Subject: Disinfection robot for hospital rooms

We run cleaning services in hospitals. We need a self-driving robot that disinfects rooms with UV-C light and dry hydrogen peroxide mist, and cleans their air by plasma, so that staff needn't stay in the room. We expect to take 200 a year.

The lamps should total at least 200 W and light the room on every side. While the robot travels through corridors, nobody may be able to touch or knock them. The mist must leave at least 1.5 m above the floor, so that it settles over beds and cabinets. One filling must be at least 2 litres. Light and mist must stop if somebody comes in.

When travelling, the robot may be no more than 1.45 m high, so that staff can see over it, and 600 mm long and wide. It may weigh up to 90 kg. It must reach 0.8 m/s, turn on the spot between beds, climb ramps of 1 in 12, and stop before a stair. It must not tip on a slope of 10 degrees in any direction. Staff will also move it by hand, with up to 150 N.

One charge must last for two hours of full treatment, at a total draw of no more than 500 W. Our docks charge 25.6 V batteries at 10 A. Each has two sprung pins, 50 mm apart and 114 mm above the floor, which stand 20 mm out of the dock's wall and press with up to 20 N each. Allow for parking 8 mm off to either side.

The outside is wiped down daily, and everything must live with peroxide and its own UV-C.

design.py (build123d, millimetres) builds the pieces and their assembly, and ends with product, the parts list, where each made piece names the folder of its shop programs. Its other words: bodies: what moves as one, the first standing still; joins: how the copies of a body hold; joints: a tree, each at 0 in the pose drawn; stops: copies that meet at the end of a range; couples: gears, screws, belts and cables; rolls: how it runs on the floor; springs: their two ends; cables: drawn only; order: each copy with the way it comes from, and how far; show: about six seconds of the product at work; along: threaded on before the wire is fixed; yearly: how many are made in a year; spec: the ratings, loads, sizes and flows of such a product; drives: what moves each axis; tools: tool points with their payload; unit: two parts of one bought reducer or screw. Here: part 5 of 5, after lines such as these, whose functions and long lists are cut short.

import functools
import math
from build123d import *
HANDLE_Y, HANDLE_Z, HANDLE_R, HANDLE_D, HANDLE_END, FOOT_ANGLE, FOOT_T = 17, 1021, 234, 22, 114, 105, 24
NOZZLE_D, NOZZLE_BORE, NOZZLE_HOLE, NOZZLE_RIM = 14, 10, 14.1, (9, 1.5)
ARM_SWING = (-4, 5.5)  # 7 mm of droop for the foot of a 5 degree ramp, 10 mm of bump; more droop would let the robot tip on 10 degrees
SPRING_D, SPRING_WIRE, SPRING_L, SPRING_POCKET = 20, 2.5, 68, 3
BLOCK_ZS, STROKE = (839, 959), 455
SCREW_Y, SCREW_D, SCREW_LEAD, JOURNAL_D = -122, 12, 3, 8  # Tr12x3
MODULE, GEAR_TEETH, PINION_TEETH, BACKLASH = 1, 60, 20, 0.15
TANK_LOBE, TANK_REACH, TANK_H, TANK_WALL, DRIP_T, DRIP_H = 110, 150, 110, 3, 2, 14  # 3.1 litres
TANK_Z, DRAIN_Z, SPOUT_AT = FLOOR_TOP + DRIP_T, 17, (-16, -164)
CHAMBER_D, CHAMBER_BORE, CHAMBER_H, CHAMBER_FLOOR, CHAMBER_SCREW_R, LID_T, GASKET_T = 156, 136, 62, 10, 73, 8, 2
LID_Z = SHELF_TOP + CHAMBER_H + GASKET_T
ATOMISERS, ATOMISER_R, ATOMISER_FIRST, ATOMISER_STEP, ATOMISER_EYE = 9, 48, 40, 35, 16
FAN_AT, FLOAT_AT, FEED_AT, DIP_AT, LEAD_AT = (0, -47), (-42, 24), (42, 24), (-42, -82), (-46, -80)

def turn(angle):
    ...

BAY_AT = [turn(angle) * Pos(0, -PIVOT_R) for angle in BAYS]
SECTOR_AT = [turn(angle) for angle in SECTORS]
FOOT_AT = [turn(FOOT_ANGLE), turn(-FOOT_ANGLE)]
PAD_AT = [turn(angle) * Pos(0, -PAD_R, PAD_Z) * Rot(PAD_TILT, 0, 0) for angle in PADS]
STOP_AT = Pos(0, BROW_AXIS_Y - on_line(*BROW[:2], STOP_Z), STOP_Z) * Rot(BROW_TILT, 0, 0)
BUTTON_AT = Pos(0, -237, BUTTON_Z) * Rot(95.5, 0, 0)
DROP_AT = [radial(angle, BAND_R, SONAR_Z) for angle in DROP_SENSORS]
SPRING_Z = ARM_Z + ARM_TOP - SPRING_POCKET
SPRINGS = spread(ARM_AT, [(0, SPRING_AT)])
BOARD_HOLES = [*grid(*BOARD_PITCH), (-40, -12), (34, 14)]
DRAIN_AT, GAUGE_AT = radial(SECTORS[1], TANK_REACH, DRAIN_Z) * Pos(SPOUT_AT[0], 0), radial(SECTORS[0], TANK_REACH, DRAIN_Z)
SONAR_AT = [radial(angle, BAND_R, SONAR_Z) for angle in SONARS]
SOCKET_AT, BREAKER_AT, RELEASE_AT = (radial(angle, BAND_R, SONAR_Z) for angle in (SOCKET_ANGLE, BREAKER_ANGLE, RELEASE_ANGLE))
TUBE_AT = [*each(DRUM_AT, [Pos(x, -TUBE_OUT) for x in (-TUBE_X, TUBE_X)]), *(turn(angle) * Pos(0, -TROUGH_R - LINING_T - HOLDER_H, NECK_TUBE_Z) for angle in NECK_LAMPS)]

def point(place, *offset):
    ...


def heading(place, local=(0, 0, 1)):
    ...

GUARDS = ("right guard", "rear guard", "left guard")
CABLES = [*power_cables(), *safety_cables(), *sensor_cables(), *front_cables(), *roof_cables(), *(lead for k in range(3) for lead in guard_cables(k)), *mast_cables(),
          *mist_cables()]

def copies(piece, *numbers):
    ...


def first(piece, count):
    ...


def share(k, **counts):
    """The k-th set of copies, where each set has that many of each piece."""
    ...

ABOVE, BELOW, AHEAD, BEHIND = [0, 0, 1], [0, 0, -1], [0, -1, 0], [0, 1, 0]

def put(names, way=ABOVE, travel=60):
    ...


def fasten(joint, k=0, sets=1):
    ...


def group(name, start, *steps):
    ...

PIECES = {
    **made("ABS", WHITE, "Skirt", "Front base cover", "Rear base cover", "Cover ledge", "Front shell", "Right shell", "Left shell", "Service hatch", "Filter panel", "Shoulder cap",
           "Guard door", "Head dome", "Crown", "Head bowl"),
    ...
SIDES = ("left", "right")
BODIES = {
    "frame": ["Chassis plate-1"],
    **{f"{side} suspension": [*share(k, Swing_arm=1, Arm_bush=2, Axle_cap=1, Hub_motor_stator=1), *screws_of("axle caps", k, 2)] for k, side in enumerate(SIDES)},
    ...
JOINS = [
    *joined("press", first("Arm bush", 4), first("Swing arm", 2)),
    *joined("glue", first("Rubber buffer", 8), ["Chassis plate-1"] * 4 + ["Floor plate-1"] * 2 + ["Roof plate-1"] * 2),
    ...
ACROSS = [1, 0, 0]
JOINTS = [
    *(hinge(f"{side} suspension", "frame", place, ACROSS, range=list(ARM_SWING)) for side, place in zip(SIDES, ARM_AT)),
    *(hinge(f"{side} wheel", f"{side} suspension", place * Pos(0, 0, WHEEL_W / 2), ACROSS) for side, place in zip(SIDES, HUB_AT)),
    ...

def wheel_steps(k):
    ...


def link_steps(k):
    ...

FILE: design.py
def air_steps(k):
    n, inward = k + 1, heading(SECTOR_AT[k], BEHIND)
    return group(f"air module {n}", f"Air duct-{n}", put(share(k, Duct_grommet=1, Plasma_cell=1, Air_fan=1), inward), *fasten("cells", k, 2), *fasten("air fans", k, 2),
                 put(share(k, Fan_nut=2), inward), put(f"Air duct cover-{n}", inward), *fasten("air covers", k, 2),
                 *([] if k else [put("Chain bracket-1", inward), *fasten("chain bracket"), *link_steps(0)]))


def guard_steps(k):
    n, outward, inward = k + 1, heading(BAY_AT[k], AHEAD), heading(BAY_AT[k], BEHIND)
    return [group(f"door {n}", f"Guard door-{n}", put(share(k, Door_rib=2), outward)),
            group(f"drum {n}", f"Guard end-{2 * n - 1}", put(share(k, Guard_stile=2)), *fasten("stiles", 2 * k, 6), put(f"Guard end-{2 * n}"), *fasten("stiles", 2 * k + 1, 6),
                  put(f"Guard reflector-{n}", outward, 90), put(share(k, Lamp_holder=4), outward, 90), *fasten("guard holders", k, 3),
                  put(share(k, Mirror_cowl=2), outward, 90), *fasten("cowls", k, 3), put(f"Lower pivot-{n}", BELOW), put(f"Upper pivot-{n}"), *fasten("pivots", k, 3),
                  put(f"Cable bush-{n}"), put(share(k, Lamp_ballast=2), inward), *fasten("guard ballasts", k, 3), put(f"@door {n}", inward), *fasten("door ribs", k, 3),
                  put(share(2 * k, Guard_bearing_inner=1, Guard_bearing_outer=1), BELOW), put(share(2 * k + 1, Guard_bearing_inner=1, Guard_bearing_outer=1))),
            put(f"@drum {n}", travel=720)]


def drive_steps(k):
    n = k + 1
    return [group(f"guard drive {n}", f"Guard motor plate-{n}", put(share(k, Guard_motor=1, Guard_motor_shaft=1)), *fasten("guard motors", k, 3),
                  put(f"Guard pinion-{n}", BELOW), *fasten("pinions", k, 3), put(share(k, Limit_switch=2)), put(share(k, Switch_nut=2))),
            put(f"@guard drive {n}")]


def shell_steps(k):
    n, outward, inward = k + 1, heading(SECTOR_AT[k], AHEAD), heading(SECTOR_AT[k], BEHIND)
    return [put(share(k, Air_collar=2), outward),
            group(f"rear shell {n}", ("Right shell-1", "Left shell-1")[k], put([f"Hatch frame-{n}", f"Air gasket-{2 * n}"], inward, 120)),
            group(f"filter panel {n}", f"Filter panel-{n}", put(f"Air gasket-{2 * n - 1}", inward)),
            put(f"@rear shell {n}", outward, 200), *fasten("rear shells", k, 2), put(f"Air filter-{n}", outward, 100),
            put(f"Service hatch-{n}", outward), put(f"@filter panel {n}", outward), *fasten("hatches", k, 2)]


def tube_step(k):
    """A tube goes in through the holders' slots and is locked by a quarter turn."""
    return {**put(f"UV tube-{k + 1}", heading(TUBE_AT[k], AHEAD), 70), "turn": {"at": point(TUBE_AT[k]), "axis": ABOVE, "angle": 90}}


ORDER = [
    {"put": ["Chassis plate-1"]},
    *(put(share(k, Castor_plate=1, Castor_fork=1, Castor_wheel=1), BELOW) for k in range(4)), *fasten("castors"),
    put(share(0, Rubber_buffer=2, Chassis_grommet=2, Motor_cable_clip=2)), put(share(1, Rubber_buffer=2), BELOW), *wheel_steps(0), *wheel_steps(1), *fasten("forks"),
    put(share(0, Skirt_standoff=8, Floor_light=2), BELOW, 90),
    group("strap", "Battery strap-1", put("Battery pad-1", BELOW, 160)), put("@strap", travel=160), *fasten("battery strap"),
    put(["Contactor-1", "Fuse block-1", "Treatment contactor-1", "Treatment relay-1", "Charge diode-1"], travel=160), *fasten("chassis units"),
    group("band", "Sensor band-1", put(first("Band bracket", 4), BELOW), *(put(f"Ultrasonic sensor-{k + 1}", heading(place)) for k, place in enumerate(SONAR_AT)),
          put("Charging socket-1", heading(SOCKET_AT)), put("Charging socket nut-1", heading(SOCKET_AT, BELOW)),
          *(put(f"Drop sensor-{k + 1}", heading(place)) for k, place in enumerate(DROP_AT)),
          put("Brake release switch-1", heading(RELEASE_AT)), put("Socket nut-1", heading(RELEASE_AT, BELOW)),
          put("Main breaker-1", heading(BREAKER_AT, BELOW)), put("Socket nut-2", heading(BREAKER_AT))),
    put("@band", travel=170), *fasten("band"),
    group("contacts", "Contact block-1", put(first("Charging contact", 2), BEHIND), *fasten("contacts")),
    {"put": ["@contacts"], "path": [[0, -10, 0], [0, 0, 170]]}, *fasten("contact block"),
    put(first("Deck post", 4), travel=170), *fasten("deck posts"), put(first("Wheel spring", 2), travel=130),
    group("lidar", "Lidar bracket-1", put("Lidar-1"), *fasten("lidar")),
    group("deck", "Deck-1", put(share(0, Deck_grommet=5, Body_post=4)), *fasten("body posts"), put(first("Spring seat", 2), BELOW), *fasten("spring seats"),
          put("@lidar", BELOW, 150), *fasten("lidar bracket"),
          put(share(0, Computer=1, Wheel_driver=1, Safety_relay=1, Converter=1, Sensor_hub=1, Distribution_block=1), travel=110), *fasten("deck units")),
    put("@deck", travel=120), *fasten("deck"),
    put("Skirt-1", BELOW, 110), put("Apron-1", BELOW), *fasten("skirts"), put("Bumper-1", AHEAD, 140), put("Bumper-2", BEHIND, 140),
    group("ledge", "Cover ledge-1", put("Slot liner-1")), put("@ledge", travel=120), *fasten("ledge"),
    group("nut bracket", "Nut bracket-1", put("Lift flag-1", AHEAD)),
    group("lead screw", "Lead screw-1", put(share(1, Thrust_bearing_inner=1, Thrust_bearing_outer=1), BELOW), put(share(0, Thrust_bearing_inner=1, Thrust_bearing_outer=1), BELOW),
          put("Bearing nut-1", BELOW), put("Bearing nut-2", BELOW), put("Thrust housing-1", travel=680), put("Lead nut-1", travel=130), put("@nut bracket", travel=130),
          put(first("Nut guide screw", 2), BELOW), put("Pinch switch-1"), put(["Top bearing inner-1", "Top bearing outer-1"])),
    group("lift motor", "Lift motor plate-1", put(["Lift motor-1", "Lift motor shaft-1"], BELOW), *fasten("lift motor"), put("Lift coupling-1")),
    *(group(f"rail post {k + 1}", f"Rail post-{k + 1}", put(share(k, Frame_dowel=2), BELOW), put(share(k + 2, Frame_dowel=2))) for k in range(2)),
    group("frame", "Floor plate-1", put([*share(0, Rear_post=2, Floor_grommet=4), *copies("Rubber buffer", 5, 6)]), put("@rail post 1"), put("@rail post 2"), *fasten("frame posts"),
          put(first("Profile rail", 2), travel=670), *fasten("rails"), put(share(0, Rail_block=2), travel=200), put(share(1, Rail_block=2), travel=80),
          put("@lead screw", travel=700), put(first("Lift standoff", 4), BELOW), *fasten("thrust housing"), put("@lift motor", BELOW), *fasten("lift motor plate"),
          put("Mast plate-1", travel=220), *fasten("rail blocks"), *fasten("nut bracket")),
    put("@frame", travel=200), *fasten("body"),
    group("tray", "Drip tray-1", put("Drain pipe-1", BELOW)), put("@tray", travel=1000), put(first("Shelf standoff", 4), travel=700),
    group("tank", "Tank-1", put(["Overflow grommet-1", "Hose grommet-1", "Spill grommet-1", "Tap grommet-2"]), put("Tank vent-1"),
          put("Tap grommet-1", heading(DRAIN_AT)), put("Drain valve-1", heading(DRAIN_AT)),
          put("Tap grommet-3", heading(GAUGE_AT)), put("Tank level sensor-1", heading(GAUGE_AT))),
    put("@tank", travel=700),
    air_steps(0), air_steps(1),
    group("lid", "Chamber lid-1", put("Mist duct-1"), put("Duct gland-1"), put("Duct seal-1"), put("Duct slide ring-1"), put("Level switch-1", travel=550),
          put("Feed elbow-1", travel=550), put("Mist fan-1", travel=550), *fasten("mist fan")),
    group("mist unit", "Mist chamber-1", put("Overflow pipe-1", BELOW), *(put(share(k, Atomiser=1, Atomiser_seal=1), travel=70) for k in range(ATOMISERS)),
          put("Atomiser clamp ring-1"), *fasten("atomisers"), put("Mist shelf-1", BELOW), *fasten("chamber"),
          put(share(0, Tank_pad=2, Shelf_grommet=2), BELOW), put("Lid gasket-1"), put("@lid"), *fasten("lid"), put(["Feed pump-1", "Atomiser driver-1"], travel=600), *fasten("shelf units"),
          put("@air module 1", travel=600), *fasten("air feet", 0, 2), put("@air module 2", travel=600), *fasten("air feet", 1, 2)),
    put("@mist unit", travel=600), *fasten("shelf"), put("Spill elbow-1", travel=600),
    *(step for k in range(3) for step in guard_steps(k)),
    group("roof", "Roof plate-1", put(copies("Stop pin", *range(4, 10))), put(copies("Rubber buffer", 7, 8), BELOW)),
    put("@roof"), *fasten("roof"), *fasten("air heads"),
    *(step for n in (1, 2, 3) for step in (group(f"gear {n}", f"Guard gear-{n}", put(f"Stop pin-{n}"), *fasten("flags", n - 1, 3)), put(f"@gear {n}"))), *fasten("gears"),
    put(share(0, Handle_anchor=2, Drive_standoff=9, Cap_standoff=3)), *fasten("anchors"),
    *(step for k in range(3) for step in drive_steps(k)), *fasten("guard drives"),
    group("neck", "Neck base-1", put(first("Cable gland", 3)), *link_steps(1), put("Neck-1"), *fasten("neck"),
          *(step for k in range(3) for step in (put(f"Neck reflector-{k + 1}", heading(TUBE_AT[6 + k], AHEAD), 80), *fasten("neck reflectors", k, 3),
                                                put(share(6 + k, Lamp_holder=2), heading(TUBE_AT[6 + k], AHEAD), 80), *fasten("neck holders", k, 3), tube_step(6 + k)))),
    put("@neck"), *fasten("neck base"),
    group("carrier", "Equipment carrier-1", put(first("Clinch standoff", len(BOARD_HOLES)), BEHIND), put(share(3, Limit_switch=2), AHEAD, 90), put(share(3, Switch_nut=2), BEHIND),
          put(share(4, Switch_nut=2), AHEAD)),
    put("@carrier", AHEAD, 120), *fasten("carrier"),
    group("camera", "Camera bracket-1", put("Depth camera-1", AHEAD), *fasten("camera")), put("@camera", AHEAD, 120),
    put(["Speaker-1", "Air sensor-1"], AHEAD, 120), *fasten("carrier units"),
    put("Control board-1", AHEAD, 120), *fasten("control board"),
    group("front", "Front panel-1", put("Camera window-1", BEHIND), put("Power button-1", heading(BUTTON_AT)), put("Button nut-1", heading(BUTTON_AT, BELOW), 80),
          put("Front shell-1", BEHIND)),
    put("@front", AHEAD, 200), *fasten("front shell"), *shell_steps(0), *shell_steps(1),
    group("handle", "Handle bar-1", put("Handle foot-1", heading(turn(HANDLE_END), [-1, 0, 0])), put("Handle foot-2", heading(turn(-HANDLE_END), ACROSS))),
    put("@handle", BEHIND, 250), *(put(share(k, Handle_screw=2), heading(place, AHEAD), 80) for k, place in enumerate(FOOT_AT)),
    group("shoulder", "Shoulder cap-1", put("Stop well-1", heading(STOP_AT)), put(["Emergency stop body-1", "Emergency stop head-1"], heading(STOP_AT), 70),
          put("Button nut-2", heading(STOP_AT, BELOW))),
    put("@shoulder", travel=560), put("Mast wiper-1", travel=460), *fasten("shoulder cap"),
    put("Head bowl-1"), put(first("Head standoff", 3), travel=150), put("Head deck-1", travel=90), *fasten("head deck"),
    put([*share(2, Lamp_ballast=3), *first("Presence sensor", 3), *first("Board standoff", 6)], travel=90), *fasten("head units"),
    put(first("Light board", 3), travel=90), *fasten("light boards"),
    group("dome", "Head dome-1", *(put(f"Mist nozzle-{k + 1}", heading(place)) for k, place in enumerate(PAD_AT)),
          put("Filler cup-1", BELOW, 90), put("Mist funnel-1", BELOW), put(first("Dome lug", 3), BELOW), put("Light band-1", BELOW), put("Riser socket-1", BELOW), put("Mist riser-1", BELOW)),
    put("@dome", travel=650), *fasten("dome"), group("crown", "Crown-1", put("Crown seal-1", BELOW)), put("@crown"),
    *(tube_step(k) for k in range(6)),
    put("Battery-1", BELOW, 200), put("Battery tray-1", BELOW, 80), *fasten("battery tray"),
    put("Front base cover-1", AHEAD, 270), put("Rear base cover-1", BEHIND, 270), *fasten("base covers"),
]

product = {
    "name": "UV disinfection mobile robot",
    "yearly": 200,
    "pieces": PIECES,
    "bodies": BODIES,
    "joins": JOINS,
    "joints": JOINTS,
    "stops": [*({"joint": f"{side} suspension", "at": ARM_SWING[way > 0], "between": [f"Swing arm-{k + 1}", f"Rubber buffer-{k + 2 + way}"]}
                for k, side in enumerate(SIDES) for way in (-1, 1)),
              {"joint": "lift", "at": -STROKE, "between": ["Mast plate-1", "Rubber buffer-5"]},
              {"joint": "lift", "at": 0, "between": ["Rail block-3", "Rubber buffer-7"]}],
    "couples": [{"follows": "lift screw", "drive": "lift", "ratio": -360 / SCREW_LEAD, "between": ["Lead screw-1", "Lead nut-1"], "unit": True},
                *({"follows": f"{guard} pinion", "drive": guard, "ratio": -GEAR_TEETH / PINION_TEETH, "between": [f"Guard pinion-{k + 1}", f"Guard gear-{k + 1}"]}
                  for k, guard in enumerate(GUARDS))],
    "springs": [{"copy": f"Wheel spring-{k + 1}", "from": ["frame", [*spot, SPRING_Z + SPRING_L]], "to": [f"{side} suspension", [*spot, SPRING_Z]]}
                for k, (side, spot) in enumerate(zip(SIDES, SPRINGS))],
    "drives": [*({"joint": f"{side} wheel", "by": share(k, Hub_motor_stator=1, Hub_motor_rotor=1), "rated": 6, "peak": 12, "speed": 700, "brake": True}
                 for k, side in enumerate(SIDES)),
               {"joint": "lift", "by": ["Lift motor-1", "Lift motor shaft-1"], "rated": 200, "peak": 200, "speed": 20},
               *({"joint": guard, "by": share(k, Guard_motor=1, Guard_motor_shaft=1), "rated": 1.35, "peak": 2.7, "speed": 48} for k, guard in enumerate(GUARDS))],
    "rolls": {"along": AHEAD, "wheels": [*([f"{side} wheel", f"Tyre-{k + 1}"] for k, side in enumerate(SIDES)), *([f"castor wheel {n}", f"Castor wheel-{n}"] for n in (1, 2, 3, 4))]},
    "tools": [{"on": "Tank-1", "at": [0, 0, TANK_Z + TANK_WALL], "payload_kg": 3.2}],
    "cables": CABLES,
    "order": ORDER,
    "show": [{"move": {"lift": -STROKE, **dict.fromkeys(GUARDS, 180)}, "seconds": 1.5},
             {"move": {"roll": 600}, "seconds": 1.5},
             {"move": dict.fromkeys(GUARDS, 0), "seconds": 1},
             {"move": {"lift": 0}, "seconds": 1.5},
             {"light": True, "seconds": 1},
             {"move": {"roll": 0}, "seconds": 1.5}],
    "spec": {"size": [500, 522, 1737], "grams": 81000, "volts": 25.6, "watts": 500, "run_hours": 2,
             "flows": [{"of": "air", "in": [*FAN_AT, LID_Z + LID_T / 2], "out": point(PAD_AT[0]), "bore": NOZZLE_BORE - 2}],
             "loads": [{"on": "Handle bar-1", "newtons": 150, "way": AHEAD}]},
}
